We supply car workshops, where coolant is still drained into pans and poured back by hand.
We need a wheeled coolant flush and exchange machine that one mechanic can use beside the car.

1. Volume is 2,000 a year. Works cost is to be €450 or less.
2. The mechanic opens the cooling circuit at the radiator's upper hose. The machine must join both open ends, the hose and the radiator's neck, for hose bores of 28.6, 31.8, 34.9, 38.1 and 44.5 mm. Its lines must reach 2 m and stow on the machine.
3. It must replace old coolant with new, circulate the car's own coolant through a filter, and empty either store without anyone lifting it.
4. It must carry at least 18 L of new coolant and take 18 L of used, kept apart. Both levels must be readable from the front to the nearest 2 L.
5. It must pass 18 L through the car in 5 minutes.
6. Radiator caps open at 1.1 bar. Delivery must stay below that, be adjustable, and be shown to the mechanic.
7. Everything under pressure must hold 3 bar. Coolant is water and glycol at up to 100 °C.
8. Power comes from the car's 12 V battery, at 10 A or less.
9. The mechanic must see the colour of the coolant going in and coming out.
10. Every control must work with one hand, at 2 N m or less.
11. With everything stowed it may be 550 mm wide, 600 mm deep and 1,050 mm high. Empty mass may be 28 kg, since two people lift it into a van.
12. One person must be able to roll it when full. It must not tip on a 10 degree slope, empty or full.

**Design reasoning**

## What the car and the floor ask

The car sets a narrow window: 18 L in 5 minutes is 3.6 L/min, and delivery must stay under 1.1 bar. I set the pump's pressure switch to 0.9 bar.

Each tank holds about 21 L at its full mark. Filled, the machine weighs 27 + 2 × 21 × 1.07 = 72 kg, and 78 kg with both tanks brimful at 24 L. On an uneven floor one caster can take about half, 39 kg. A 40 kg caster would leave almost nothing for a bump, so I choose casters rated at 50 kg.

## Main choices

| Choice taken | Alternative | Why the alternative loses |
|---|---|---|
| Diaphragm pump above the tanks | Workshop air pressing on the coolant | 0.9 bar on a 336 × 404 mm tank side is 12 kN |
| | Centrifugal pump in the same place | It does not prime itself over the 0.7 m lift from the tank floor to the control panel |
| Two tall tanks side by side | Two flat tanks, stacked | 18 L over 440 × 336 mm is only 122 mm deep, so 1 L moves the level 7 mm, not 16 mm; the upper tank also needs a deck for 20 kg |
| Two changeover valves | Three shut-off taps | Eight settings for four tasks, and some dead-end the pump |
| Folded steel cabinet | Moulded shell | Several large moulds would have to be paid for by 2,000 machines a year within €450 |

## Tanks that need no joint under the liquid

Every tank connection is in its screw cap: a dip tube, a 19 mm filling spigot and a vent that leads out behind the cabinet. On the tank itself, nothing below the liquid can leak except the wall.

The tanks are natural PP, since HDPE is good for only about 80 °C. Each level shows through its own 22 slots in the front. At 14.7 mm pitch, a slot is 194 × 330 × 14.7 mm = 0.94 L. This costs no gauge parts.

Each tank is 200 mm wide in a 442 mm bay, which leaves three gaps of 14 mm. They give the walls room to bulge, and let a tank shift 11 mm to pass the cabinet's rear flanges. A wedge on the rear cover then keeps the tanks in place.

## Four tasks from two handles

| Valve 1 | Valve 2 | Task |
|---|---|---|
| up | up | circulate the car's coolant through the strainer |
| left | left | exchange |
| up | left | empty the new tank |
| left | up | empty the used tank, with the return hose uncoupled so that it seals and draws no air |

Each valve has its common port opposite the stem and two side ports facing each other. A plain L-bored ball would need half a turn to swap them. I drill two side bores 90 degrees apart, so a quarter turn does it. Valve 1 is the same valve with one port plugged.

The price is that all ports join in mid-turn. Ball bore and seat cover half-angles of 28 and 30 degrees, together more than the 45 degrees between them. The pump must be stopped, and the car's pressure let off, before valve 2 is turned. A slip could still push old coolant into the new tank, so that tank's dip tube ends in a foot valve.

A lug under the handle meets a step on the valve's neck at both ends. A square on the body keys it in the panel, so hand torque never reaches the hoses. The square is 0.6 mm high in a 0.8 mm panel, so that the nut still clamps.

## Seeing the colour

Two borosilicate tubes, 15 mm outside with 2.5 mm walls, stand behind 104 mm windows. At 3 bar the hoop stress is 0.3 × 5 / 2.5 = 0.6 MPa, so breakage would come from bending. Each tube therefore floats on O-rings, with 0.3 mm of end play in each brass end.

## Joining the car

One five-step adapter goes into the car's hose. A second carries a link hose that goes over the radiator's neck; there is a link hose for each bore. At 1.1 bar the 44.5 mm step is pushed out with 1,555 mm² × 0.11 = 171 N, so each step has a 0.8 mm bead with room for a worm clamp behind it.

## Standing steady

The hoses hang behind the cabinet and pull its weight back. I set the rear caster stems 166 mm behind the middle, only 9 mm inside the cabinet's back.

## Materials and processes

| Pieces | Material | Process | What it asks of the shape |
|---|---|---|---|
| Cabinet, console, shelf, cover, bin, glass clamps | DC01, 0.8 mm; clamps 1 mm | laser, fold, powder coat; weld where joined | one inside radius, open corners |
| Base tray | DC01, 1.5 mm | draw, powder coat | round corners, shallow depth |
| Bearers, hooks | S235, 3 mm | laser, fold, powder coat | holes clear of bends |
| Tanks | PP, 3 mm | blow mould | large radii, hoop ribs, neck on the parting line |
| Caps, filler neck, lid | PP | injection mould | even walls, draft |
| Adapters | PA6-GF30 | injection mould, tap | split slides for the beads |
| Valve bodies, glass ends | brass C360 | saw, turn, mill or drill | stock bar sections, thread reliefs |
| Balls, stems, valve ends | brass C360 | turn; mill the balls and stems; chrome the balls | O-ring grooves, lead-ins |
| Dip tubes | PP | saw from tube | slanted foot, which cannot suck shut |
| Seats | PTFE | turn | bedded to the ball |
| Handles | zinc | die cast, powder coat | cored from below, 2 mm walls |
| Knob | 6061-T6 | turn, knurl, anodise | near bar size |

One tank mould, one cap mould and one valve body serve both sides. That follows from the cost aim.

## Bought parts

I buy the 12 V, 60 W pump with its pressure switch and 1.0 bar bypass, the strainer, check valves, foot valve, gauge, button, potentiometer, casters, couplers, glass tubes, hoses and clips. Threaded ports are G1/4, except at the gauge, and most hoses have a 10 mm bore, so one tail fits nearly everywhere. A small board pulses the pump's current to set its speed.

## Order of assembly

1. Weld the caster nuts to the bearers and the bearers to the tray; coat it and fit the casters.
2. Weld the front, sides and shelf; coat them and screw them to the tray. Fit the pump.
3. Build the whole console on the bench: valves, glasses, gauge, electrics, filler and its own hoses. Fix it with six screws.
4. Slide the capped tanks in from behind, then join their hoses and the pump's.
5. Leak test in all four settings. Fit the cover and hang up the hoses.

## Check

The model that follows still lacks hose ties with longer hoses, caster brakes and a float switch; all three hold up its release.

| Need | Verdict |
|---|---|
| 1 Cost | Not costed; served by shared tooling, folded sheet and stock fittings; quotes for 2,000 a year must be summed against €450 before release |
| 2 Connection | Met as drawn: five steps for the five bores, 2.5 m hoses for a 2 m reach, hooks and a bin; stowing the 3 m hoses named below is still open |
| 3 Tasks | Met for exchange and circulation; emptying leaves up to 1 L under the dip tube; the buyer must say if that will do |
| 4 Stores | Met: 21 L each at the top slot, of which 21 − 1 = 20 L can be drawn, for 18 L asked; 0.94 L a slot, for 2 L asked |
| 5 Speed | To be tested; at an estimated 5 L/min, 18 L takes 3.6 minutes |
| 6 Pressure | Met at 0.9 bar in normal running; to be tested with a stuck switch: the bypass opens at 1.0 bar, which leaves 1.1 − 1.0 = 0.1 bar for its rise at full flow; adjusting and showing are met by the speed knob and the panel gauge, marked every 0.2 bar |
| 7 Strength, 3 bar | To be tested; the 44.5 mm step then sees 467 N |
| 7 Heat, 100 °C | To be tested: PP is good for about 100 °C, 20 °C more than HDPE but with nothing to spare; a tank must be tested full at 100 °C, and until then the engine must cool before an exchange; the adapters' ageing in hot glycol is to be tested |
| 8 Power | Met: 60 W / 12 V = 5 A, fused at 10 A |
| 9 Colour | Met: one glass in each line |
| 10 Torque | To be tested; seat friction decides it; the handles, knob and button each take one hand |
| 11 Size | Met: about 481 × 520 × 939 mm with the drawn hoses hung, within 550 × 600 × 1,050 mm |
| 11 Mass | To be tested: 26.8 kg by sum, which leaves 1.2 kg for added parts; a cabinet of 1 mm sheet would add 2.5 kg and a 2 mm tray 0.9 kg, and 26.8 + 2.5 + 0.9 = 30.2 kg is 2.2 kg over; stiffness and final mass are to be tested |
| 12 Rolling and slope | To be tested; estimated to tip backward at about 14 degrees when empty; full, it stands steadier, since the coolant is centred only 0.27 m up |

Other trade-offs are mine too:

- Standing firm against a hose is missed: a pull of about 36 N may tip the empty machine if its rear wheels are blocked. The hoses must be tied to the base tray, where it takes 36 × 0.85 / 0.1 = 306 N, and be 3 m long to reach 2 m. How their longer loops hang clear of the hose bin has to be worked out.
- There is no push handle, and the casters have no brakes: the machine is pushed by its cabinet and must be chocked on a slope. Rolling it full must show whether a handle has to be added. Holding itself on a slope is missed. Which wheels to brake has to be worked out, then tested at 10 degrees: that slope takes a grip of 0.18 on four wheels, but 0.18 / 0.5 = 0.36 on two that carry half the weight, and locked rear wheels let a hose pull tip the machine.
- Stopping a full tank from running over is missed: no float stops the pump, and the mechanic watches the slots. A float switch must stop it before the used tank runs over, with a held override for emptying. The float's place in the cap, its wiring and the override's button have to be worked out.
- With valve 1 still turned left after an exchange, the used tank could siphon back into the car. A check valve behind the return bulkhead stops that.
- The 4 bar gauge uses under a quarter of its scale at 0.9 bar.

design.py (build123d, millimetres) builds the pieces and their assembly, and ends with product, the parts list, where each made piece names the folder of its shop programs. Its other words: bodies: what moves as one, the first standing still; joins: how the copies of a body hold; joints: a tree, each at 0 in the pose drawn; holds_by: the pair that keeps a setting, or hand, or load; stops: copies that meet at the end of a range; rolls: how it runs on the floor; cables: drawn only; order: each copy with the way it comes from, and how far; show: about six seconds of the product at work; comes_out: pulls right out; along: threaded on before the wire is fixed; bends: pressed aside as the other moves; in_place: wound, tied or threaded where it sits; carries: the load of its use; yearly: how many are made in a year; spec: the ratings, loads, sizes and flows of such a product. Part 1 of 2:

FILE: design.py
"""Coolant flush and exchange machine: 12 V, two 24 L tanks, two selector valves."""
from math import atan, cos, degrees, pi, radians, sin, tan

from build123d import *


# Base
PLATE = 1.5
BASE_W, BASE_H, BASE_CORNER, DECK = 480, 35, 22, 98
BASE_D = 388
BASE_EDGE = 4  # the radius that the drawn tray needs
CASTER_X, TRAIL, WHEEL_D, WHEEL_W = 195, 20, 50, 25
CASTER_Y, CASTER_H, CASTER_HEX = (-144, 166), 74, 9  # the rear pair stands far back, against tipping; the hexagon takes a spanner
BEARER_T, BEARER_L, BEARER_W, BEARER_LAP, NUT_PILOT = 3, 440, 46, 18, 14.8  # for weld nuts DIN 929 M12

# Cabinet; heights count from the deck
T = 0.8
WIDTH, HEIGHT, FRONT_H = 444, 827, 501
DEPTH = 350
INSIDE = WIDTH / 2 - T
LAP, FLANGE = 15, 23  # welded and screwed flanges
SLOTS, SLOT_W, SLOT_H, SLOT_PITCH, SLOT_X, SLOT_Z = 22, 19, 9, 14.7, 102.5, 41
MARK_W, MARK_H, MARK_X, MARK_LINE, MARK_DEEP = 18, 10, 133, 0.4, 0.3
CHEEK_PROUD, CHEEK_ROOT, CHEEK_R, CHEEK_TOP_R = 8, 457, 20, 8
SCREW_X, FOOT_Y, COVER_SCREW_Z = 209, (-140, 115), (30, 340, 650)
SHELF_Y, SHELF_Z, SHELF_D = 108, 552, 104
RETAINER_Z, RETAINER_H, RETAINER_D, RETAINER_ROOT, RETAINER_TIP = 340, 40, 27, 21, 5
HOOK_X, HOOK_Z, HOOK_T, HOOK_W, HOOK_REACH, HOOK_LIP = (-135, 0, 135), 630, 3, 36, 76, 25
HOOK_NECK, HOOK_FOOT = 8, (60, 90)  # the foot spreads a pull over the thin cover
HOOK_TOP = HOOK_Z + HOOK_T
VENT_Z, VENT_L, VENT_W, VENT_GRID = 590, 60, 5, (134, 12, 2, 7)
BIN_Z, BIN_L, BIN_D, BIN_H, BIN_PITCH = 14, 204, 58, 45, 48  # for the spare link hoses

# Console; its origin is the middle of the nose, and places on the panel count up the slope
SLOPE, NOSE = 60, 33
RISE = HEIGHT - FRONT_H - NOSE
RIDGE, PANEL_L, BACK = RISE / tan(radians(SLOPE)), RISE / sin(radians(SLOPE)), NOSE + DEPTH - T
APRON_H = 145
GLASS_X, GLASS_V, VALVE_X, VALVE_V, GAUGE_V = 134, 212, 56, 215, 97
WINDOW_W, WINDOW_L = 19, 104
GAUGE_D, GAUGE_FLANGE, GAUGE_PCD = 42, 61, 51
BUTTON_D, BUTTON_CAP, BUTTON_H, BUTTON_STROKE = 29, 23, 10, 3
KNOB_D, KNOB_H, KNOB_GAP, KNOB_EDGE = 23, 15, 1, 0.8
KNOB_RECESS, KNOB_BORE, KNOB_SCREW = (18, 3.5), (6.1, 12.5), 8  # for a 6 mm D shaft and its nut
POT_TAB, POT_TAB_HOLE = 7.8, 3  # the locating tab of a 16 mm potentiometer
GAUGE_DIAL, GAUGE_STEM = -7, -30
BUTTON_THREAD, POT_THREAD, BULKHEAD_THREAD, GLAND_THREAD = 22, 7, 20, 16  # standard panel threads
CHEEK_SCREW_V, CHEEK_SCREW_IN = (40, 290), 14
BULKHEAD_X, BULKHEAD_ROW, APRON_ROW = 175, 65, 40
BOARD_AT, BOARD_L, BOARD_W, BOARD_T, BOARD_EDGE, STANDOFF_H = (70, 93), 84, 60, 1.6, 5, 8
BOARD_SUPPLY, BOARD_MOTOR, BOARD_ROW, BOARD_PITCH, BOARD_POT = 20, 0, -23, 5, (29, 14)  # terminals
FILLER_AT, FILLER_D, FILLER_PCD, FILLER_RIM, FILLER_CUP, FILLER_CONE = (80, 330), 64, 78, 2.5, 40, 60
FILLER_TOP, FILLER_BEAD, FILLER_BEAD_Z, FILLER_BEAD_L, BASKET_RIM = 11.5, 0.7, 8.5, 12, 1
LID_SKIRT, LID_WALL, LID_PLAY, LID_CATCH, LID_BRIM = 7, 1.2, 0.2, 0.4, 7

# Holes by thread size: for screws, and for clinch nuts and standoffs
CLEAR, CLINCH, PANEL_PLAY = {3: 3.4, 4: 5, 6: 7.5}, {3: 4.2, 4: 5.4, 6: 8.7}, 0.3

# Ports: G1/4 (ISO 228), with tails for 10 mm hose
G14, G14_PITCH, G14_DRILL, G14_DEEP, G14_MALE = 13.16, 1.337, 11.8, 12, 8
G14_PILOT = G14_DEEP + 2.5
G18, G18_PITCH = 9.73, 0.907  # G1/8, on the gauge
HOSE, FILL_HOSE, HOSE_WALL, BARB_L, TAIL_HEX, BORE = 10, 19, 3, 22, 5, 7.5

# Sight glass: a borosilicate tube that floats on O-rings between two brass ends; an end's origin is the middle of its mouth
GLASS_D, GLASS_SPAN = 15, WINDOW_L + 2
GLASS_BORE, GLASS_IN, GLASS_FLOAT = 10, 10, 0.3
BLOCK_W, BLOCK_H, BLOCK_L, GLASS_AXIS, GLASS_PORT, GLASS_WAY = 25, 30, 34, 18, 23, 9
SOCKET_D, SOCKET_LEAD, SOCKET_GROOVE, SOCKET_GROOVE_Z, SOCKET_GROOVE_W = 15.4, 0.5, 18.2, 3, 2.65  # for an O-ring 15 x 2
BLOCK_SCREW_X, BLOCK_SCREW_Z, BLOCK_TAP, BLOCK_PILOT = 7, 6, 7, 9
CLAMP_W, CLAMP_H, CLAMP_L, CLAMP_STUD = 38, BLOCK_H + 1, GLASS_SPAN + 4 * BLOCK_SCREW_Z, 28
CLAMP_T = 1  # thicker than the flanges of the weld studs, so that the nuts clamp

# Valve; its origin is the centre of the ball, and the stem lies along z
BODY_W, BODY_L, BODY_LOW, SHOULDER, CHAMBER = 25, 40, -23, 13, 17
KEY_W, KEY_H, KEY_R = 15, 0.6, 2  # a square on the shoulder centres and keys the valve in the panel
NECK, NECK_THREAD, STOP_D, STOP_Z, NECK_TOP = 14, 19.5, 12.5, 20, 23
BALL_D, BALL_TOP, BALL_PAST, TANG_W, TANG_Z = 16, 7, 2, 3, 5.8
STEM_D, STEM_TOP, STEM_FLATS, COLLAR_D, COLLAR_Z = 8, 31, 5.5, 10.4, 10.5
STEM_RINGS, STEM_GROOVE, GROOVE_W = (13.5, 17), 5.6, 2  # for O-rings 5.5 x 1.5
STEM_PLAY, TANG_TOP, FLATS_Z, STEM_TAP = 0.06, 8.3, NECK_TOP + 0.2, 8
STEM_LEAD, STEM_LEAD_L, SEAL_LEAD = 9, 0.9, 0.4  # lead-ins for the O-rings
BALL_SLOT, BALL_SLOT_Z, RELIEF, END_NOSE, END_LEAD = TANG_W + 0.1, TANG_Z - 0.2, 1.5, 2.5, 0.9
SEAT_D, SEAT_BORE, SEAT_L, SEAT_BACK, SEAT_NIP = 16.8, 8, 3.7, 9, 0.04
SEAT_FLOAT, RECESS_D, RECESS_L = 0.2, 13, 1  # an O-ring 10 x 1.5, squeezed 20%, presses each seat on the ball
END_THREAD, END_TAP, END_AF, END_HEX, END_GROOVE, END_SEAL, END_SEAL_L = 18, 10, 22, 11, 16.1, 18.5, 2.5
END_L = BODY_L / 2 - SEAT_BACK - SEAT_FLOAT
HUB_D, WING_W, POINTER, TAIL, HANDLE_LOW, HANDLE_TOP = 24, 9, 24.5, 21.5, 22, 38

# Tanks and pump
TANK_W, TANK_D, TANK_H, TANK_R, TANK_WALL, TANK_X = 200, 336, 404, 28, 3, 107  # 21 L at the top slot, 24 L brimful
RIB_Z, RIB_R, RIB_DEEP, RIB_EDGE = (75, 145, 215, 285), 16, 10, 8  # hoops against bulging
MOUTH_D, MOUTH_H, GASKET_D, GASKET_FREE, GASKET_FITTED, WALL, ROOT_R = 100, 24, 86, 3, 2, 2, 0.6
PITCH, THREAD_H, THREAD_W, THREAD_FLANK, THREAD_TOP, THREAD_FROM, THREAD_TO = 6, 2.2, 3, 15, 4, 10, 530  # the neck's thread; angles round it
CAP_H, CAP_LUGS, LUG_ANGLE, SPIGOT_Z = 19, (135, 225, 315, 405), 30, 5  # the cap's thread is four lugs
SPIGOT_X, DIP_D, DIP_WALL, DIP_SOCKET, DIP_GAP, DIP_MITRE = 26, 12, 1.5, 8, 14, 30
DIP_L = TANK_H + MOUTH_H - DIP_GAP
PUMP_X, PUMP_FEET, PUMP_AXIS, PUMP_PORT = -10, (80, 50), 44, (45, -72)
OVERFLOW_R, OVERFLOW_DROP, GROMMET_HOLE = 50, 150, 22
CAP_Z = TANK_H + MOUTH_H + GASKET_FITTED
OVERFLOW_X, OVERFLOW_Z = TANK_X + SPIGOT_X, CAP_Z + SPIGOT_Z + BARB_L + 1 + OVERFLOW_R
ADAPTER_STEPS, ADAPTER_STEP, ADAPTER_WALL = (44.5, 38.1, 34.9, 31.8, 28.6), 24, 2.5  # radiator hose bores
ADAPTER_LAND, ADAPTER_BEAD = 18, 0.8  # a 12 mm worm clamp sits behind each bead, after SAE J1231
LINK_WALL, LINK_FREE, LINK_FITTED = 4, 50, 1  # a link hose for each step goes over the radiator's neck; the 38.1 is fitted
ADAPTER_L = len(ADAPTER_STEPS) * ADAPTER_STEP
LINK_L = [ADAPTER_L - k * ADAPTER_STEP + LINK_FREE for k in range(len(ADAPTER_STEPS))]
ELBOW, ELBOW_L, BULKHEAD_L, COUPLER_L, PLUG_L, TEE_H, TEE_ARM, CHECK_L, STRAINER_L = 24, 14, 16, 40, 12, 16, 9, 28, 48
HOSE_LEAD, LOOP_R, LOOP_IN, LOOP_OUT, LOOP_LOW, LOOP_STEP, HOSE_END_X, HOSE_END_OUT, HOSE_END_DROP = 60, 45, 45, 190, 300, 18, 80, 30, 190
NIPPLE_D, NIPPLE_L, FUSE_L, CONNECTOR_L, BOWL_DROP, BOWL_BORE = 12, 18, 55, 24, 20, 26

FACE = Rot(SLOPE, 0, 0)
TOP = Pos(0, 0, RISE)
APRON = Location(Plane((0, BACK, RISE - APRON_H), x_dir=(-1, 0, 0), z_dir=(0, 1, 0)))
FLIP = Rot(0, 180, 0)
CHEEK_SCREWS = [(FACE * Pos(0, v, -CHEEK_SCREW_IN)).position for v in CHEEK_SCREW_V]
GAUGE_SCREWS = [Pos(0, GAUGE_V) * at for at in PolarLocations(GAUGE_PCD / 2, 3, 90)]
FILLER_SCREWS = PolarLocations(FILLER_PCD / 2, 3, 90).locations
BOARD_SCREWS = GridLocations(BOARD_L - 2 * BOARD_EDGE, BOARD_W - 2 * BOARD_EDGE, 2, 2).locations
FOOT_SCREWS = [Pos(x, y) for x in (-SCREW_X, SCREW_X) for y in FOOT_Y]
PUMP_SCREWS = GridLocations(*PUMP_FEET, 2, 2).locations
BLOCK_PORT = Pos(0, -GLASS_AXIS, -GLASS_PORT) * Rot(90, 0, 0)
BLOCK_SCREWS = [Pos(x, -GLASS_AXIS, -BLOCK_SCREW_Z) * Rot(90, 0, 0) for x in (-BLOCK_SCREW_X, BLOCK_SCREW_X)]
SPIGOTS = ((-SPIGOT_X, HOSE), (0, FILL_HOSE), (SPIGOT_X, HOSE))  # dip tube, filler, vent and overflow
UP = (Align.CENTER, Align.CENTER, Align.MIN)
DOWN = (Align.CENTER, Align.CENTER, Align.MAX)


def folded(plane, points, width, t=T):
    """A strip of sheet, bent at each point with an inside radius of t. The metal lies left of the points."""
    near = [Vector(p) for p in points]
    left = [Vector(0, 0, 1).cross(b - a).normalized() for a, b in zip(near, near[1:])]
    corners = list(zip([left[0], *left], [*left, left[-1]]))
    far = [p + (a + b) * t / (1 + a.dot(b)) for p, (a, b) in zip(near, corners)]
    with BuildPart() as strip:
        with BuildSketch(plane) as section:
            Polygon(*near, *far[::-1], align=None)
            for p, q, (a, b) in list(zip(near, far, corners))[1:-1]:
                for corner, radius in zip((p, q) if a.cross(b).Z > 0 else (q, p), (2 * t, t)):
                    fillet(section.vertices().sort_by_distance(corner)[0], radius)
        extrude(amount=width / 2, both=True)
    return strip.part


def turned(*points):
    """A body of revolution about z, from its (radius, z) outline."""
    with BuildPart() as body:
        with BuildSketch(Plane.XZ):
            Polygon(*points, align=None)
        revolve(axis=Axis.Z)
    return body.part


def hexagon(flats, height, z=0):
    with BuildPart() as body:
        with BuildSketch(Plane.XY.offset(z)):
            RegularPolygon(flats / 2, 6, major_radius=False)
        extrude(amount=height)
    return body.part


def drilled(d, depth):
    """What a 118 degree drill takes away below z = 0."""
    return turned((0, 0), (0, -depth - 0.3 * d), (d / 2, -depth), (d / 2, 0))


def roots(part, low, high):
    """The round inside corners of a moulding between two heights."""
    return [e for e in part.edges().filter_by(GeomType.CIRCLE).filter_by_position(Axis.Z, low, high) if e.is_interior]


# ---- Base and cabinet

def make_tray():
    with BuildPart() as tray:
        with BuildSketch():
            RectangleRounded(BASE_W, BASE_D, BASE_CORNER)
        extrude(amount=-BASE_H)
        fillet(tray.edges().group_by(Axis.Z)[-1], BASE_EDGE)
        offset(amount=-PLATE, openings=tray.faces().sort_by(Axis.Z)[0])
        with Locations(FOOT_SCREWS):
            Hole(CLINCH[6] / 2)
    return tray.part


def make_bearer():
    half, high = BEARER_W / 2, DECK - PLATE - BEARER_T - CASTER_H
    with BuildPart() as bearer:
        add(folded(Plane.YZ, [(-half - BEARER_LAP, high), (-half, high), (-half, 0), (half, 0), (half, high + BEARER_T)], BEARER_L, BEARER_T))
        with GridLocations(2 * CASTER_X, 0, 2, 1):
            Hole((NUT_PILOT + 0.2) / 2)
    return bearer.part


def make_front():
    rows = [SLOT_Z + k * SLOT_PITCH for k in range(SLOTS)]
    with BuildPart() as front:
        add(folded(Plane.YZ, [(LAP, FRONT_H), (0, FRONT_H), (0, 0), (LAP, 0)], 2 * INSIDE - 6 * T))
        add(folded(Plane.XY.offset(FRONT_H / 2), [(-INSIDE, LAP), (-INSIDE, 0), (INSIDE, 0), (INSIDE, LAP)], FRONT_H - 6 * T))
        with BuildSketch(Plane.XZ):
            with Locations([(x, z) for x in (-SLOT_X, SLOT_X) for z in rows]):
                RectangleRounded(SLOT_W, SLOT_H, 1.5)
        extrude(amount=-T, mode=Mode.SUBTRACT)
        with BuildSketch(Plane.XZ):  # the marks of the two level scales
            with Locations([(x, z) for x in (-MARK_X, MARK_X) for z in rows]):
                Rectangle(MARK_W + MARK_LINE, MARK_H + MARK_LINE)
                Rectangle(MARK_W - MARK_LINE, MARK_H - MARK_LINE, mode=Mode.SUBTRACT)
        extrude(amount=-MARK_DEEP, mode=Mode.SUBTRACT)
    return front.part


def make_left_side():
    front, rear, nose = -DEPTH / 2, DEPTH / 2, Vector(0, -DEPTH / 2 - NOSE, FRONT_H + NOSE)
    ridge = nose.Y + RIDGE - CHEEK_PROUD
    reach = (front - ridge + (HEIGHT - CHEEK_ROOT) / tan(radians(SLOPE))) / (1 + 1 / tan(radians(SLOPE)))
    with BuildPart() as side:
        with BuildSketch(Plane.YZ) as outline:
            Polygon((front, 2 * T), (rear - 2 * T, 2 * T), (rear - 2 * T, HEIGHT), (ridge, HEIGHT),
                    (front - reach, CHEEK_ROOT + reach), (front, CHEEK_ROOT), align=None)
            fillet(outline.vertices().sort_by(Axis.X)[0], CHEEK_R)
            fillet(outline.vertices().sort_by_distance((ridge, HEIGHT))[0], CHEEK_TOP_R)
            with Locations([(nose.Y + at.Y, nose.Z + at.Z) for at in CHEEK_SCREWS]):
                Circle(CLEAR[4] / 2, mode=Mode.SUBTRACT)
        extrude(amount=T)
        add(folded(Plane.XZ, [(0, LAP), (0, 0), (FLANGE, 0)], DEPTH - 2 * LAP - 4))
        add(folded(Plane.XY.offset(HEIGHT / 2 + T), [(FLANGE, rear), (0, rear), (0, rear - LAP)], HEIGHT - 2 * T))
        with Locations([(WIDTH / 2 - SCREW_X, y, T) for y in FOOT_Y]):
            Hole(CLEAR[6] / 2, T)
        with BuildSketch(Plane.XZ.offset(-rear)):
            with Locations([(WIDTH / 2 - SCREW_X, z) for z in COVER_SCREW_Z]):
                Circle(CLINCH[4] / 2)
            with Locations((WIDTH / 2 - SCREW_X, HEIGHT - APRON_H + APRON_ROW)):
                Circle(CLEAR[4] / 2)
        extrude(amount=T, mode=Mode.SUBTRACT)
    return side.part


def make_right_side():
    return mirror(make_left_side(), Plane.YZ)


def make_console():
    lip = [(0, 0), (NOSE, -NOSE), (NOSE + LAP, -NOSE)]
    channel = [(INSIDE, -FLANGE), (INSIDE, 0), (-INSIDE, 0), (-INSIDE, -FLANGE)]
    with BuildPart() as console:
        add(folded(Plane.YZ, [(BACK, RISE - APRON_H), (BACK, RISE), (RIDGE, RISE), *lip], 2 * INSIDE - 4 * T))
        add(folded(Plane.YZ, [(3 * cos(radians(SLOPE)), 3 * sin(radians(SLOPE))), *lip], 2 * INSIDE - 0.6))
        add(FACE * folded(Plane.XZ.offset(-PANEL_L / 2 - 1), channel, PANEL_L - 8))
        add(TOP * folded(Plane.XZ.offset(-(RIDGE + BACK) / 2), channel, BACK - RIDGE - 6))
        with Locations(Pos(0, RIDGE, RISE) * Rot(SLOPE / 2, 0, 0) * Pos(0, 0, -3)):  # mitre between the flanges
            Box(WIDTH, 1.5, 2 * FLANGE, align=DOWN, mode=Mode.SUBTRACT)
        with BuildSketch(Plane.YZ):
            with Locations([(at.Y, at.Z) for at in CHEEK_SCREWS]):
                Circle(CLINCH[4] / 2)
        extrude(amount=INSIDE, both=True, mode=Mode.SUBTRACT)
        with BuildSketch(Plane(FACE)):
            with Locations((-GLASS_X, GLASS_V), (GLASS_X, GLASS_V)):
                RectangleRounded(WINDOW_W, WINDOW_L, 1)
            with Locations((-VALVE_X, VALVE_V), (VALVE_X, VALVE_V)):
                RectangleRounded(KEY_W + PANEL_PLAY, KEY_W + PANEL_PLAY, KEY_R)
            for x, d in ((0, GAUGE_D), (-GLASS_X, BUTTON_THREAD), (GLASS_X, POT_THREAD)):
                with Locations((x, GAUGE_V)):
                    Circle((d + PANEL_PLAY) / 2)
            with Locations(GAUGE_SCREWS):
                Circle(CLEAR[3] / 2)
            with Locations((GLASS_X - POT_TAB, GAUGE_V)):
                Circle(POT_TAB_HOLE / 2)
        with BuildSketch(Plane(TOP * Pos(FILLER_AT))):
            Circle(FILLER_D / 2 + PANEL_PLAY)
            with Locations(FILLER_SCREWS):
                Circle(CLEAR[3] / 2)
        with BuildSketch(Plane(APRON)):
            with Locations((BULKHEAD_X, BULKHEAD_ROW), (-BULKHEAD_X, BULKHEAD_ROW)):
                Circle((BULKHEAD_THREAD + PANEL_PLAY) / 2)
            with Locations((0, APRON_ROW)):
                Circle((GLAND_THREAD + PANEL_PLAY) / 2)
            with Locations((SCREW_X, APRON_ROW), (-SCREW_X, APRON_ROW)):
                Circle(CLINCH[4] / 2)
            with Locations([Pos(BOARD_AT) * at for at in BOARD_SCREWS]):
                Circle(CLINCH[3] / 2)
        extrude(amount=-T, mode=Mode.SUBTRACT)
    return console.part


def make_shelf():
    half = SHELF_D / 2
    with BuildPart() as shelf:
        add(folded(Plane.YZ, [(half, -LAP), (half, 0), (-half, 0), (-half, -LAP)], 2 * INSIDE - 6 * T))
        add(folded(Plane.XZ, [(INSIDE, -FLANGE), (INSIDE, 0), (-INSIDE, 0), (-INSIDE, -FLANGE)], SHELF_D - 6 * T))
        with Locations([Pos(PUMP_X, 0) * at for at in PUMP_SCREWS]):
            Hole(CLINCH[4] / 2)
    return shelf.part


def make_cover():
    low, high = 2 * T, HEIGHT - APRON_H - T
    with BuildPart() as cover:
        with Locations((0, T / 2, low + 2 * T)):
            Box(2 * INSIDE, T, high - low - 4 * T, align=UP)
        add(folded(Plane.YZ, [(-LAP, low), (T, low), (T, high), (-LAP, high)], WIDTH - 2 * FLANGE - 4))
        with BuildSketch(Plane.XZ):
            with Locations([(x, z) for x in (-SCREW_X, SCREW_X) for z in COVER_SCREW_Z]):
                Circle(CLEAR[4] / 2)
            with Locations((-OVERFLOW_X, OVERFLOW_Z), (OVERFLOW_X, OVERFLOW_Z)):
                Circle(GROMMET_HOLE / 2)
            with Locations((0, VENT_Z)):
                with GridLocations(*VENT_GRID):
                    SlotOverall(VENT_L, VENT_W)
        extrude(amount=-T, mode=Mode.SUBTRACT)
    return cover.part


def make_retainer():  # a wedge whose flat flanks stand between the tanks' rear corners
    half = [(RETAINER_TIP, -RETAINER_D), (RETAINER_ROOT, 0), (RETAINER_ROOT + LAP, 0)]
    return folded(Plane.XY, [*half[::-1], *((-x, y) for x, y in half)], RETAINER_H)


def make_bin():
    with BuildPart() as hose_bin:
        for plane, half, width in ((Plane.YZ, BIN_D / 2, BIN_L), (Plane.XZ, BIN_L / 2, BIN_D)):
            add(folded(plane, [(-half, BIN_H), (-half, 0), (half, 0), (half, BIN_H)], width - 6 * T))
    return hose_bin.part

def make_hook():
    with BuildPart() as hook:
        add(folded(Plane.YZ, [(HOOK_T, -HOOK_NECK), (HOOK_T, 0), (HOOK_REACH, 0), (HOOK_REACH, HOOK_LIP)], HOOK_W, HOOK_T))
        fillet(hook.edges().filter_by(Axis.Y).group_by(Axis.Z)[-1], 5)
        with BuildSketch(Plane.XZ):
            with Locations((0, -HOOK_NECK)):
                RectangleRounded(*HOOK_FOOT, 5, align=(Align.CENTER, Align.MAX))
        extrude(amount=-HOOK_T)
    return hook.part

# ---- Sight glass and knob

def make_glass_end():
    with BuildPart() as end:
        with Locations((0, BLOCK_H / 2 - GLASS_AXIS)):
            Box(BLOCK_W, BLOCK_H, BLOCK_L, align=DOWN)
        CounterSinkHole(SOCKET_D / 2, SOCKET_D / 2 + SOCKET_LEAD, GLASS_IN + GLASS_FLOAT, 90)
        add(drilled(GLASS_WAY, GLASS_PORT), mode=Mode.SUBTRACT)
        with Locations((0, 0, -SOCKET_GROOVE_Z)):
            Cylinder(SOCKET_GROOVE / 2, SOCKET_GROOVE_W, align=DOWN, mode=Mode.SUBTRACT)
        with Locations(BLOCK_PORT):
            add(drilled(G14_DRILL, GLASS_AXIS + 3), mode=Mode.SUBTRACT)
            Hole(G14 / 2, G14_DEEP)
        with Locations(BLOCK_SCREWS):
            add(drilled(3.3, BLOCK_PILOT), mode=Mode.SUBTRACT)
            Hole(4 / 2, BLOCK_TAP)
    return end.part


def make_glass_clamp():
    half, foot = CLAMP_W / 2, CLAMP_STUD + 9
    with BuildPart() as clamp:
        add(folded(Plane.XZ, [(foot, 0), (half, 0), (half, -CLAMP_H), (-half, -CLAMP_H), (-half, 0), (-foot, 0)], CLAMP_L, CLAMP_T))
        with GridLocations(2 * CLAMP_STUD, 0, 2, 1):
            Hole(6 / 2)
        with GridLocations(2 * BLOCK_SCREW_X, GLASS_SPAN + 2 * BLOCK_SCREW_Z, 2, 2):
            Hole(4.5 / 2)
    return clamp.part


def make_knob():  # the knurl on its side is rolled but not drawn
    with BuildPart() as knob:
        Cylinder(KNOB_D / 2, KNOB_H, align=UP)
        chamfer(knob.edges().filter_by(GeomType.CIRCLE), KNOB_EDGE)
        for d, deep in (KNOB_RECESS, KNOB_BORE):
            Cylinder(d / 2, deep, align=UP, mode=Mode.SUBTRACT)
        with Locations(Pos(0, 0, KNOB_SCREW) * Rot(-90, 0, 0)):
            Cylinder(4 / 2, KNOB_D, align=UP, mode=Mode.SUBTRACT)
    return knob.part


# ---- Selector valve

def make_valve_body():
    root = SHOULDER + KEY_H
    with BuildPart() as body:
        with Locations((0, 0, BODY_LOW)):
            Box(BODY_W, BODY_L, SHOULDER - BODY_LOW, align=UP)
        with BuildSketch(Plane.XY.offset(SHOULDER)):
            RectangleRounded(KEY_W, KEY_W, KEY_R)
        extrude(amount=KEY_H)
        add(turned((0, root), (STOP_D / 2, root), (STOP_D / 2, root + RELIEF), (NECK / 2, root + RELIEF),
                   (NECK / 2, NECK_THREAD - 0.75), (STOP_D / 2, NECK_THREAD), (STOP_D / 2, NECK_TOP), (0, NECK_TOP)))
        with Locations((0, NECK / 2, STOP_Z)):  # the handle's lug swings in this step
            Box(NECK, NECK, NECK, align=UP, mode=Mode.SUBTRACT)
        Hole(STEM_D / 2)
        with Locations(Pos(0, 0, BODY_LOW) * FLIP):
            CounterBoreHole(G14_DRILL / 2, G14 / 2, G14_DEEP, COLLAR_Z - BODY_LOW)
        with Locations((0, 0, COLLAR_Z)):
            Cone(STEM_LEAD / 2, STEM_D / 2, STEM_LEAD_L, align=UP, mode=Mode.SUBTRACT)
        with Locations([Pos(0, way * BODY_L / 2) * Rot(-90 * way, 0, 0) for way in (-1, 1)]):
            CounterBoreHole(CHAMBER / 2, END_THREAD / 2, END_TAP, BODY_L / 2)
            CounterSinkHole(END_SEAL / 2, END_SEAL / 2 + SEAL_LEAD, END_SEAL_L, 90)
    return body.part


def make_valve_end():
    with BuildPart() as end:
        add(hexagon(END_AF, END_HEX))
        add(turned((0, 0), (END_GROOVE / 2, 0), (END_GROOVE / 2, -END_SEAL_L), (END_THREAD / 2, -END_SEAL_L),
                   (END_THREAD / 2, END_NOSE + END_LEAD - END_L), (END_GROOVE / 2, END_NOSE - END_L), (END_GROOVE / 2, -END_L), (0, -END_L)))
        with Locations(Pos(0, 0, -END_L) * FLIP):
            CounterBoreHole(SEAT_BORE / 2, RECESS_D / 2, RECESS_L)
        with Locations((0, 0, END_HEX)):
            add(drilled(G14_DRILL, G14_PILOT), mode=Mode.SUBTRACT)
            Hole(G14 / 2, G14_DEEP)
    return end.part


def make_ball():
    with BuildPart() as ball:
        Sphere(BALL_D / 2)
        split(bisect_by=Plane.XY.offset(BALL_TOP), keep=Keep.BOTTOM)
        with Locations([turn * Pos(0, 0, BALL_D / 2) for turn in (FLIP, Rot(-90, 0, 0), Rot(0, -90, 0))]):
            add(drilled(BORE, BALL_D / 2 + BALL_PAST), mode=Mode.SUBTRACT)
        with Locations((0, 0, BALL_SLOT_Z)):
            Box(BALL_SLOT, BALL_D, BALL_D, align=UP, mode=Mode.SUBTRACT)
    return ball.part


def make_seat():  # the ball beds into it by SEAT_NIP
    with BuildPart() as seat:
        Cylinder(SEAT_D / 2, SEAT_L, align=UP)
        Hole(SEAT_BORE / 2)
        with Locations((0, 0, SEAT_BACK + SEAT_NIP)):
            Sphere(BALL_D / 2, mode=Mode.SUBTRACT)
    return seat.part


def make_stem():
    r = (STEM_D - STEM_PLAY) / 2
    with BuildPart() as stem:
        add(turned((0, TANG_Z), (COLLAR_D / 2, TANG_Z), (COLLAR_D / 2, COLLAR_Z), (r, COLLAR_Z),
                   (r, STEM_TOP - 0.4), (r - 0.4, STEM_TOP), (0, STEM_TOP)))
        with Locations([(0, 0, z - GROOVE_W / 2) for z in STEM_RINGS]):
            add(make_washer(STEM_GROOVE, COLLAR_D, GROOVE_W), mode=Mode.SUBTRACT)
        for across, z, align in ((TANG_W, TANG_TOP, DOWN), (STEM_FLATS, FLATS_Z, UP)):
            with Locations([(way * (across + COLLAR_D) / 2, 0, z) for way in (-1, 1)]):
                Box(COLLAR_D, BALL_D, BALL_D, align=align, mode=Mode.SUBTRACT)
        with Locations((0, 0, STEM_TOP)):
            add(drilled(2.5, STEM_TAP + 1.5), mode=Mode.SUBTRACT)
            Hole(3 / 2, STEM_TAP)
    return stem.part


def handle_form(inset):
    """The handle's outside, or the hollow that lies inset within it."""
    with BuildPart() as form:
        with BuildSketch(Plane.XY.offset(HANDLE_LOW)) as outline:
            Circle(HUB_D / 2 - inset)
            with Locations((0, (POINTER - TAIL) / 2)):
                SlotOverall(POINTER + TAIL - 2 * inset, WING_W - 2 * inset, rotation=90)
            fillet([v for v in outline.vertices() if 1 < abs(v.Y) < HUB_D / 2], 9 + inset)
        extrude(amount=HANDLE_TOP - HANDLE_LOW - inset)
        draft(form.faces().sort_by(Axis.Z)[1:-1], Plane.XY.offset(HANDLE_LOW), 2)
        fillet(form.edges().group_by(Axis.Z)[-1], 0.6 if inset else 1.5)
    return form.part


def make_handle():
    with BuildPart() as handle:
        add(handle_form(0))
        add(handle_form(WALL), mode=Mode.SUBTRACT)
        with Locations((0, 0, FLATS_Z)):
            Cone(STOP_D / 2, STOP_D / 2 + 0.4, HANDLE_TOP - FLATS_Z - 1, align=UP)
        fillet([e for e in roots(handle, STEM_TOP, HANDLE_TOP) if e.is_closed], ROOT_R)
        with BuildSketch(Plane.XY.offset(FLATS_Z)):  # stop lug
            Circle(STOP_D / 2)
            Circle(STEM_D / 2 + 0.3, mode=Mode.SUBTRACT)
            Rectangle(HUB_D, HUB_D, align=(Align.MIN, Align.MIN), mode=Mode.INTERSECT)
        extrude(amount=STOP_Z + 0.3 - FLATS_Z)
        with BuildSketch(Plane.XY.offset(FLATS_Z)):  # socket for the stem's flats
            Circle(STEM_D / 2 + 0.25)
            Rectangle(STEM_FLATS + 0.5, HUB_D, mode=Mode.INTERSECT)
        extrude(amount=STEM_TOP - FLATS_Z, taper=1, mode=Mode.SUBTRACT)
        Hole(CLEAR[3] / 2)
        with Locations((0, 0, STEM_TOP + WALL)):
            Cone(3, 3.2, HANDLE_TOP - STEM_TOP - WALL, align=UP, mode=Mode.SUBTRACT)
    return handle.part


# ---- Tanks, filler and adapters

def thread_z(angle):
    """The middle of the neck's thread, from the lip."""
    return -THREAD_TOP - PITCH * (THREAD_TO - angle) / 360


def flank(out):
    """The thread's bearing flank, out from the neck."""
    return MOUTH_D / 2 + out, out * tan(radians(THREAD_FLANK)) - THREAD_W / 2


def neck_thread():
    (root, low), (crest, high) = flank(-0.5), flank(THREAD_H)
    with BuildPart() as bead:
        with BuildSketch(Plane.XZ):
            Polygon((root, low), (crest, high), (crest, high + 1), (root, low + THREAD_W + 0.4), align=None)
        with BuildLine():
            Helix(PITCH, thread_z(THREAD_TO) - thread_z(THREAD_FROM), MOUTH_D / 2)
        sweep(is_frenet=True)
    return bead.part


def tank_form(inset, over=0):
    """The tank's outside, or a skin that lies inset within it; the mouth runs on by over."""
    mouth, lip, out = MOUTH_D / 2 - inset, TANK_H + MOUTH_H, RIB_R - RIB_DEEP
    with BuildSketch() as path:
        RectangleRounded(TANK_W + 2 * out, TANK_D + 2 * out, TANK_R + out)
    with BuildPart() as hoop:
        with BuildSketch(Plane.XZ):
            with Locations((TANK_W / 2 + out, 0)):
                Circle(RIB_R + inset)
        sweep(path=path.wire())
    with BuildPart() as form:
        with Locations((0, 0, inset)):
            Box(TANK_W - 2 * inset, TANK_D - 2 * inset, TANK_H - 2 * inset, align=UP)
        fillet(form.edges(), TANK_R - inset)
        with Locations([(0, 0, z) for z in RIB_Z]):
            add(hoop.part, mode=Mode.SUBTRACT)
        fillet([e for e in form.edges(Select.LAST) if e.bounding_box().size.Z < 0.1 and min(abs(e.center().Z - z) for z in RIB_Z) > 1], RIB_EDGE - inset)
        add(turned((0, TANK_H - 10), (mouth, TANK_H - 10), (mouth, lip + over), (0, lip + over)))
        fillet(form.edges().filter_by(GeomType.CIRCLE).filter_by_position(Axis.Z, TANK_H - inset - 0.1, TANK_H - inset + 0.1), 3 + inset)
        if not inset:
            with Locations(Pos(0, 0, lip + thread_z(THREAD_FROM)) * Rot(0, 0, THREAD_FROM)):
                add(neck_thread())
    return form.part


def make_tank():  # the programmed parison and the blow pin that keep the wall and neck even are left out
    with BuildPart() as tank:
        add(tank_form(0))
        add(tank_form(TANK_WALL, 1), mode=Mode.SUBTRACT)
    return tank.part


def on_thread(*points):
    """A section, swept round at each of the cap's lugs at the thread's height and lead."""
    lead = degrees(atan(PITCH / (pi * MOUTH_D)))
    with BuildPart() as arc:
        with BuildSketch(Plane.XZ.rotated((0, 0, -LUG_ANGLE))):
            Polygon(*points, align=None)
        revolve(axis=Axis.Z, revolution_arc=2 * LUG_ANGLE)
    with BuildPart() as lug:
        add(Rot(lead, 0, 0) * arc.part)
        with BuildSketch():
            Polygon((0, 0), *((MOUTH_D, way * MOUTH_D * tan(radians(LUG_ANGLE / 2))) for way in (-1, 1)), align=None)
        extrude(amount=2 * CAP_H, both=True, mode=Mode.INTERSECT)
    return [Rot(0, 0, angle) * Pos(0, 0, thread_z(angle) - GASKET_FITTED) * lug.part for angle in CAP_LUGS]


def cap_windows():
    """The room over each lug, through which the mould forms its flank."""
    near, far = flank(0.3), flank(THREAD_H + 0.6)
    return on_thread(near, far, (far[0] + 0.4, CAP_H), (near[0] - 0.4, CAP_H))


def spigot(d):
    """The outline of a beaded spigot for a hose of bore d, from root to tip."""
    r = d / 2
    return [(r + 0.4, 0), (r + 0.4, 16), (r + 1, 16.6), (r + 1, 17.5), (r + 0.1, BARB_L)]


def make_cap():  # screws down on a gasket
    r, tip, root = MOUTH_D / 2 + THREAD_H + 0.3, flank(0.4), flank(THREAD_H + 1)
    with BuildPart() as cap:
        add(turned((0, 0), (r, 0), (r + 0.2, -CAP_H), (r + WALL + 0.8, -CAP_H), (r + WALL + 0.5, WALL), (0, WALL)))
        fillet(cap.edges().group_by(Axis.Z)[-1], 1.5)
        lip = GASKET_D / 2  # holds the gasket
        add(turned((lip, 0), (lip - 0.1, -GASKET_FREE - 1), (lip - 1.3, -GASKET_FREE - 1), (lip - 1.4, 0)))
        with Locations((-SPIGOT_X, 0)):
            Cone(DIP_D / 2 + WALL - 0.3, DIP_D / 2 + WALL, DIP_SOCKET, align=DOWN)
            Cone(DIP_D / 2 + 0.04, DIP_D / 2 - 0.04, DIP_SOCKET, align=DOWN, mode=Mode.SUBTRACT)
        for x, d in SPIGOTS:
            with Locations((x, 0, SPIGOT_Z)):
                Cone(d / 2 + 1.5, d / 2 + 1.3, SPIGOT_Z, align=DOWN)
                add(turned((0, 0), *spigot(d), (0, BARB_L)))
            with Locations((x, 0)):
                Cone(d / 2 - 1.15, d / 2 - 1.4, SPIGOT_Z + BARB_L, align=UP, mode=Mode.SUBTRACT)
        rings = cap.edges().filter_by(GeomType.CIRCLE).filter_by_position(Axis.Z, 0, WALL)
        fillet([e for e in rings if DIP_D / 2 < e.radius < r + 0.1 and abs(e.radius - lip) > 0.1], ROOT_R)
        add(on_thread((tip[0], tip[1] + 0.1), (root[0], root[1] + 0.1), (root[0], root[1] - 3.6), (tip[0] + 0.1, tip[1] - 1.8)))
        add(cap_windows(), mode=Mode.SUBTRACT)
    return cap.part


def make_dip_tube():
    with BuildPart() as tube:
        Cylinder(DIP_D / 2, DIP_L + DIP_D, align=DOWN)
        Hole(DIP_D / 2 - DIP_WALL)
        split(bisect_by=Plane(Pos(0, 0, -DIP_L) * Rot(0, -DIP_MITRE, 0)))
    return tube.part


def make_filler():
    r, rim, spout, end = FILLER_D / 2, FILLER_PCD / 2 + 6, FILL_HOSE / 2, -FILLER_CONE - BARB_L - 2
    with BuildPart() as beads:  # two short ones, so that a finger lifts the lid
        with Locations((0, 0, FILLER_BEAD_Z)):
            add(turned((r - 0.5, -2.2), (r + FILLER_BEAD, -0.2), (r + FILLER_BEAD, 0.2), (r - 0.5, 2.8)))
            Box(FILLER_BEAD_L, 2 * rim, rim, mode=Mode.INTERSECT)
    with BuildPart() as filler:
        add(turned((rim, 0), (rim, FILLER_RIM), (r, FILLER_RIM), (r, FILLER_TOP), (r - WALL, FILLER_TOP), (r - WALL - 1, 1 - FILLER_CUP),
                   (spout - 1.3, 1 - FILLER_CONE), (spout - 1.6, end), *((x, -FILLER_CONE - 2 - z) for x, z in spigot(FILL_HOSE)[:0:-1]),
                   (spout + 0.4, -FILLER_CONE), (r - 1, -FILLER_CUP), (r, 0)))
        fillet(roots(filler, FILLER_RIM, FILLER_RIM), ROOT_R)
        add(beads.part)
        with Locations(FILLER_SCREWS):
            Hole(CLEAR[3] / 2)
    return filler.part


def make_lid():  # snaps over the neck's beads, and is peeled off by its brim
    crest, z = FILLER_D / 2 + FILLER_BEAD, FILLER_BEAD_Z - FILLER_TOP - BASKET_RIM - 0.9
    r = crest + LID_PLAY
    with BuildPart() as lid:
        add(turned((0, 0), (r, 0), (r + 0.05, z + 1.1), (crest - LID_CATCH, z), (crest - LID_CATCH, z - 0.4), (r + 0.2, -LID_SKIRT),
                   (r + LID_BRIM, -LID_SKIRT), (r + LID_BRIM, LID_WALL - LID_SKIRT), (r + LID_WALL + 0.1, LID_WALL - LID_SKIRT), (r + LID_WALL - 0.05, LID_WALL), (0, LID_WALL)))
        fillet([*roots(lid, 0, 0), *roots(lid, -LID_SKIRT, LID_WALL - LID_SKIRT)], ROOT_R)
        fillet(lid.edges().group_by(Axis.Z)[-1], 1.5)
    return lid.part


def make_adapter(tapped=True):
    w, web, boss = ADAPTER_WALL, ADAPTER_L - ADAPTER_STEP, G14 / 2 + 3
    lands = [(d / 2 + 0.2, k * ADAPTER_STEP) for k, d in enumerate(ADAPTER_STEPS)]
    step = ((0, 0), (0, ADAPTER_LAND), (ADAPTER_BEAD, ADAPTER_LAND + 1), (ADAPTER_BEAD, ADAPTER_LAND + 2))
    outside = [(lands[0][0] + 1, 0), (lands[0][0] + 1, 2), *((r + out, max(z + up, 2.6)) for r, z in lands for out, up in step)]
    inside = [p for r, z in lands[:-1] for p in ((r - w + 0.1, max(z - 1, 0)), (r - w - 0.1, z + ADAPTER_LAND + 1))]
    tip = lands[-1][0]
    with BuildPart() as adapter:
        add(turned(*outside, (tip - 0.8, ADAPTER_L), (tip - w + 0.1, ADAPTER_L), (tip - w - 0.2, web), (G14_DRILL / 2 + 1.4, web),
                   (G14_DRILL / 2 - 0.3, 0), (boss, 0), (boss + 0.9, web - w), (inside[-1][0] - 0.6, web - w), *inside[::-1]))
        fillet(roots(adapter, web - w, web), ROOT_R)
        if tapped:
            Hole(G14_DRILL / 2, G14_PILOT)
            Hole(G14 / 2, G14_DEEP)
    return adapter.part


def make_board():
    with BuildPart() as board:
        with BuildSketch():
            Rectangle(BOARD_L, BOARD_W)
            with Locations(BOARD_SCREWS):
                Circle(3.2 / 2, mode=Mode.SUBTRACT)
        extrude(amount=BOARD_T)
    return board.part


# ---- Bought parts

def make_washer(bore, outside, high):
    return turned((bore / 2, 0), (outside / 2, 0), (outside / 2, high), (bore / 2, high))


def make_stud():
    return turned((0, 0), (2.75, 0), (2.75, 0.8), (2, 0.8), (2, 10), (0, 10))


def make_screw(d, length, head, high):
    return turned((0, -length), (d / 2, -length), (d / 2, 0), (head / 2, 0), (head / 2, 0.4 * high), (0.3 * head, high), (0, high))


def make_pin(d, length):
    return turned((0, 0), (d / 2, 0), (d / 2, length), (0, length))


def make_nut(d, flats, high):
    with BuildPart() as nut:
        add(hexagon(flats, high))
        Hole(d / 2)
    return nut.part


def make_weld_nut():
    return make_nut(12, 19, 10) + make_washer(12, NUT_PILOT, -1.4)


def make_lock_nut():
    return make_nut(3, 5.5, 2.4) + make_washer(3, 5.2, 4)


def make_glass():
    return Pos(0, 0, -GLASS_IN) * make_washer(GLASS_BORE, GLASS_D, GLASS_SPAN + 2 * GLASS_IN)


def make_gasket():  # drawn at its free thickness
    return make_washer(GASKET_D, MOUTH_D - 1, -GASKET_FREE)


def make_blank():
    r = FILL_HOSE / 2
    return turned((r, 1), (r + HOSE_WALL, 1), (r + HOSE_WALL, BARB_L + 4), (0, BARB_L + 4), (0, BARB_L + 1), (r, BARB_L + 1))


def make_foot_valve():  # its origin is the end of the dip tube
    r = DIP_D / 2
    return turned((3.5, -9), (r + 2.5, -9), (r + 2.5, 14), (r, 14), (r, -4), (3.5, -4))


def make_grommet():
    bore, r = HOSE / 2 + HOSE_WALL, GROMMET_HOLE / 2
    return turned((bore, -3), (r - 0.5, -3), (r + 1, -0.8), (r + 1, 0), (r, 0), (r, T), (r + 2, T), (r + 2, T + 2), (bore, T + 2))


def make_link(k):
    return make_washer(ADAPTER_STEPS[k], ADAPTER_STEPS[k] + 2 * LINK_WALL, LINK_L[k])


def make_clinch_nut(d, shank, body, high):
    return turned((d / 2, -0.7), (shank / 2, -0.7), (shank / 2, 0), (body / 2, 0), (body / 2, high), (d / 2, high))


def make_o_ring(bore, cord):
    return Torus((bore + cord) / 2, cord / 2)


def barb():
    r = HOSE / 2
    return turned((0, 0), (r, 0), (r, 8), (r + 0.4, 8), (r, 15), (r + 0.4, 15), (r - 0.2, BARB_L), (0, BARB_L))


def make_plug(high=TAIL_HEX, flats=17):
    with BuildPart() as plug:
        add(hexagon(flats, high))
        Cylinder(G14 / 2, G14_MALE, align=DOWN)
    return plug.part


def make_tail(high=TAIL_HEX, flats=17):
    with BuildPart() as tail:
        add(make_plug(high, flats))
        add(Pos(0, 0, high) * barb())
        Hole(BORE / 2)
    return tail.part


TEE_ARMS = [Pos(0, 0, TEE_H) * Rot(0, 90 * way, 0) * Pos(0, 0, TEE_ARM) for way in (-1, 1)]

def make_tee(male, arms=2):  # with one arm, an elbow
    with BuildPart() as tee:
        Box(2 * TEE_ARM, 2 * TEE_ARM, TEE_H + TEE_ARM, align=UP)
        with Locations(TEE_ARMS[:arms]):
            add(barb())
        if male:
            Cylinder(G14 / 2, G14_MALE, align=DOWN)
        else:
            Hole(G18 / 2, 10)
        Hole(BORE / 2, TEE_H)
        with Locations([at * Pos(0, 0, BARB_L) for at in TEE_ARMS[:arms]]):
            Hole(BORE / 2, BARB_L + TEE_ARM + BORE / 2)
    return tee.part


BOWL_SEAT = Pos(0, -BOWL_DROP, STRAINER_L / 2) * Rot(90, 0, 0)

def make_strainer():  # the head is brass, since the return service hose pulls on it
    with BuildPart() as strainer:
        add(make_tail(STRAINER_L, 20))
        with Locations(BOWL_SEAT):
            Cylinder(19, 33, align=DOWN)
            Hole(BOWL_BORE / 2, 25)
        Hole(BORE / 2)
    return strainer.part


def make_strainer_bowl():  # screws into the head
    return turned((BOWL_BORE / 2, 0), (17, 0), (15, 38), (0, 40), (0, 35), (12, 35))


ELBOW_PORT = Pos(0, -ELBOW_L, ELBOW) * Rot(90, 0, 0)


def make_bulkhead():
    with BuildPart() as bulkhead:
        add(hexagon(27, 6))
        Box(20, 2 * ELBOW_L, ELBOW + 10, align=UP)
        Cylinder(BULKHEAD_THREAD / 2, BULKHEAD_L, align=DOWN)
        with Locations(Pos(0, 0, -BULKHEAD_L) * FLIP):
            CounterBoreHole(BORE / 2, G14 / 2, G14_DEEP, BULKHEAD_L + ELBOW)
        with Locations(ELBOW_PORT):
            CounterBoreHole(G14_DRILL / 2, G14 / 2, G14_DEEP, ELBOW_L + 5)
    return bulkhead.part


def make_coupler():
    with BuildPart() as coupler:
        add(turned((0, 0), (9, 0), (9, 16), (12, 18), (12, COUPLER_L), (0, COUPLER_L)))
        add(FLIP * barb())
        with Locations((0, 0, COUPLER_L)):
            CounterBoreHole(BORE / 2, NIPPLE_D / 2, NIPPLE_L)
    return coupler.part


def make_coupler_plug():
    with BuildPart() as plug:
        add(make_plug(PLUG_L))
        Cylinder((NIPPLE_D - 0.08) / 2, PLUG_L + NIPPLE_L, align=UP)
        Hole(BORE / 2)
    return plug.part


def make_worm_clip(d, band=9):
    with BuildPart() as clip:
        add(make_washer(d, d + 1.4, band))
        with Locations(Pos(0, d / 2 + 4.3, band / 2) * Rot(0, 90, 0)):
            Box(band, 8, 14)
            add(hexagon(7, 5, 7))
    return clip.part


def make_hose_clip():
    squeezed = HOSE + 2 * HOSE_WALL - 0.6
    with BuildPart() as clip:
        add(make_washer(squeezed, squeezed + 1.4, 7))
        with Locations((squeezed / 2 + 1.7, 0)):
            Box(3, 5, 7, align=UP)
    return clip.part


PUMP_PORTS = [Pos(way * PUMP_PORT[0], PUMP_PORT[1], PUMP_AXIS) * Rot(0, 90 * way, 0) for way in (1, -1)]  # inlet, outlet


def make_pump():
    with BuildPart() as pump:
        with Locations(PUMP_SCREWS):
            Cylinder(7, 10, align=UP)
        with Locations((0, 0, 6)):
            Box(PUMP_FEET[0] + 16, PUMP_FEET[1] + 16, 3, align=UP)
            Box(30, PUMP_FEET[1], 12, align=UP)
        with Locations(Pos(0, 0, PUMP_AXIS) * Rot(90, 0, 0)):  # motor, head and pressure switch
            add(turned((0, -46), (27, -46), (31, -42), (31, 48), (37, 54), (37, 90), (18, 94), (18, 114), (0, 114)))
        with Locations(PUMP_PORTS):
            Cylinder(11, 15, align=DOWN)
            CounterBoreHole(G14_DRILL / 2, G14 / 2, G14_DEEP, PUMP_PORT[0])
        with Locations(PUMP_SCREWS):
            Hole(4.5 / 2)
    return pump.part


def make_gauge():
    r = GAUGE_D / 2
    with BuildPart() as gauge:
        add(turned((0, GAUGE_DIAL - 1), (r - 1, GAUGE_DIAL - 1), (r - 1, 2), (r - 0.3, 2), (r - 0.3, 3.5), (r - 1, 3.5),
                   (r - 1, 4), (r + 0.5, 4), (r + 1.5, 1.5), (GAUGE_FLANGE / 2 - 1, 1.5),
                   (GAUGE_FLANGE / 2, 0), (r, 0), (r, -24), (7, -24), (7, GAUGE_STEM), (G18 / 2, GAUGE_STEM),
                   (G18 / 2, GAUGE_STEM - 8), (1.5, GAUGE_STEM - 8), (1.5, -20), (0, -20)))
        with PolarLocations(GAUGE_PCD / 2, 3, 90):
            Hole(CLEAR[3] / 2)
    return gauge.part


def make_dial():
    with BuildPart() as dial:
        Cylinder(GAUGE_D / 2 - 1, 1, align=DOWN)
        for count, length in ((21, 2), (5, 4)):
            with PolarLocations(GAUGE_D / 2 - 2 - length / 2, count, -45, 270, endpoint=True):
                Box(length, 0.5, 0.6, mode=Mode.SUBTRACT)
        Hole(1)
    return dial.part


def make_pointer():
    with BuildPart() as pointer:
        with BuildSketch(Plane.XY.offset(1)):
            Polygon((-9, -1.2), (16, -0.3), (16, 0.3), (-9, 1.2), align=None)
            Circle(2.2)
        extrude(amount=0.5)
        Cylinder(0.95, 2)
    return pointer.part


def terminals(*places):
    with BuildPart() as tags:
        with Locations(places):
            Box(0.8, 3, 7, align=DOWN)
    return tags.part


BUTTON_TAGS, POT_TAGS = [(x, 0, -34) for x in (-5, 5)], [(x, -4, -10) for x in (-5, 0, 5)]


def make_button():
    r, cap = BUTTON_D / 2, BUTTON_CAP / 2 + 0.2
    with BuildPart() as button:
        add(turned((0, 2), (cap, 2), (cap, BUTTON_H), (r - 1, BUTTON_H), (r, BUTTON_H - 1.5), (r, 0), (BUTTON_THREAD / 2, 0),
                   (BUTTON_THREAD / 2, -14), (9.5, -14), (9.5, -34), (0, -34)))
        add(terminals(*BUTTON_TAGS))
    return button.part


def make_button_cap():
    return turned((0, 2 + BUTTON_STROKE), (BUTTON_CAP / 2, 2 + BUTTON_STROKE), (BUTTON_CAP / 2, BUTTON_H - 0.4), (BUTTON_CAP / 2 - 0.6, BUTTON_H), (0, BUTTON_H))


def make_pot():
    with BuildPart() as pot:
        add(turned((0, -10), (8.5, -10), (8.5, 0), (3.5, 0), (3.5, 5), (3.03, 5), (3.03, 0), (0, 0)))
        add(terminals(*POT_TAGS))
        with Locations((-POT_TAB, 0)):
            Box(1.2, 2.4, 2.2, align=UP)
    return pot.part


def make_pot_shaft():
    with BuildPart() as shaft:
        add(make_pin(6, 14))
        with Locations((0, 4.5, 6)):
            Box(6, 6, 8, align=UP, mode=Mode.SUBTRACT)
    return shaft.part


def make_fuse_holder():
    return turned((0, 0), (3, 0), (6, -6), (6, -16), (7.5, -16), (7.5, -28), (6, -28), (6, 6 - FUSE_L), (3, -FUSE_L), (0, -FUSE_L))


def make_connector():
    return Box(CONNECTOR_L, 16, 10, align=(Align.MIN, Align.CENTER, Align.MIN))


def make_gland():
    with BuildPart() as gland:
        add(hexagon(19, 3.5))
        add(turned((0, -8), (8, -8), (8, 3.5), (7.6, 3.5), (7.6, 5.5), (10.6, 5.5), (10.6, 19), (7.6, 25), (0, 25)))
        Hole(5.1)
    return gland.part


def make_battery_clip():
    with BuildPart() as clip:
        with BuildSketch(Plane.YZ):
            half = [(0, 24), (4, 20), (4, 5), (HOOK_T / 2, 4), (HOOK_T / 2, 0), (5, 0), (9, 22), (7, 36), (16, 75), (10, 75), (0, 44)]
            Polygon(*half, *[(-y, z) for y, z in half[-2:0:-1]], align=None)
        extrude(amount=6, both=True)
    return clip.part


def make_basket():
    r = FILLER_D / 2 - WALL - 0.5
    with BuildPart() as basket:
        add(turned((0, -32), (r - 3, -32), (r, 0), (r + 2.5, 0), (r + 2.5, BASKET_RIM), (r - 1, BASKET_RIM), (r - 1, -9), (r - 4, -31), (0, -31)))
        with PolarLocations(15, 6):  # mesh windows
            Hole(6)
    return basket.part


def make_caster_stem():
    with BuildPart() as stem:
        add(hexagon(19, CASTER_HEX, -CASTER_HEX))
        add(turned((0, -CASTER_HEX - 4), (21, -CASTER_HEX - 4), (19, -CASTER_HEX), (6, -CASTER_HEX), (6, 15), (0, 15)))
    return stem.part


def make_caster_fork():
    crown, axle, gap = -CASTER_HEX - 4, WHEEL_D / 2 - CASTER_H, WHEEL_W / 2 + 1
    with BuildPart() as fork:
        with BuildSketch(Plane.XZ):
            with BuildLine():
                Polyline((0, crown), (23, crown), (24, crown - 6), (gap + 2, axle + 5), (gap + 2, axle - 8), (gap, axle - 8),
                         (gap, axle + 5), (21.5, crown - 6), (21, crown - 3), (0, crown - 3))
                mirror(about=Plane.YZ)
            make_face()
        extrude(amount=2 * TRAIL, both=True)
        with BuildSketch(Plane.YZ):
            Polygon((-22, crown), (-TRAIL - 8, axle - 3), (-TRAIL - 4, axle - 8), (-TRAIL + 6, axle - 8), (22, crown - 8), (22, crown), align=None)
        extrude(amount=30, both=True, mode=Mode.INTERSECT)
        with Locations(Pos(0, -TRAIL, axle) * Rot(0, 90, 0)):
            Hole(3)
    return fork.part


def make_caster_axle():
    reach = WHEEL_W / 2 + 3
    with BuildPart() as axle:
        add(FLIP * Pos(0, 0, reach) * make_screw(6, 2 * reach + 5, 11, 2))
        add(hexagon(10, 4, reach))
        with Locations([(0, 0, side * (WHEEL_W / 2 + 0.6)) for side in (-1, 1)]):  # thread guards
            Cylinder(19, 0.8)
    return axle.part


def make_wheel():
    with BuildPart() as wheel:
        Cylinder(WHEEL_D / 2, WHEEL_W)
        fillet(wheel.edges().filter_by(GeomType.CIRCLE), 6)
        Hole(3.1)
    return wheel.part


# ---- Places in the product

CABINET = Pos(0, 0, DECK)
CONSOLE = CABINET * Pos(0, -DEPTH / 2 - NOSE, FRONT_H + NOSE)
PANEL, REAR = CONSOLE * FACE, CONSOLE * APRON
COVER = CABINET * Pos(0, DEPTH / 2)
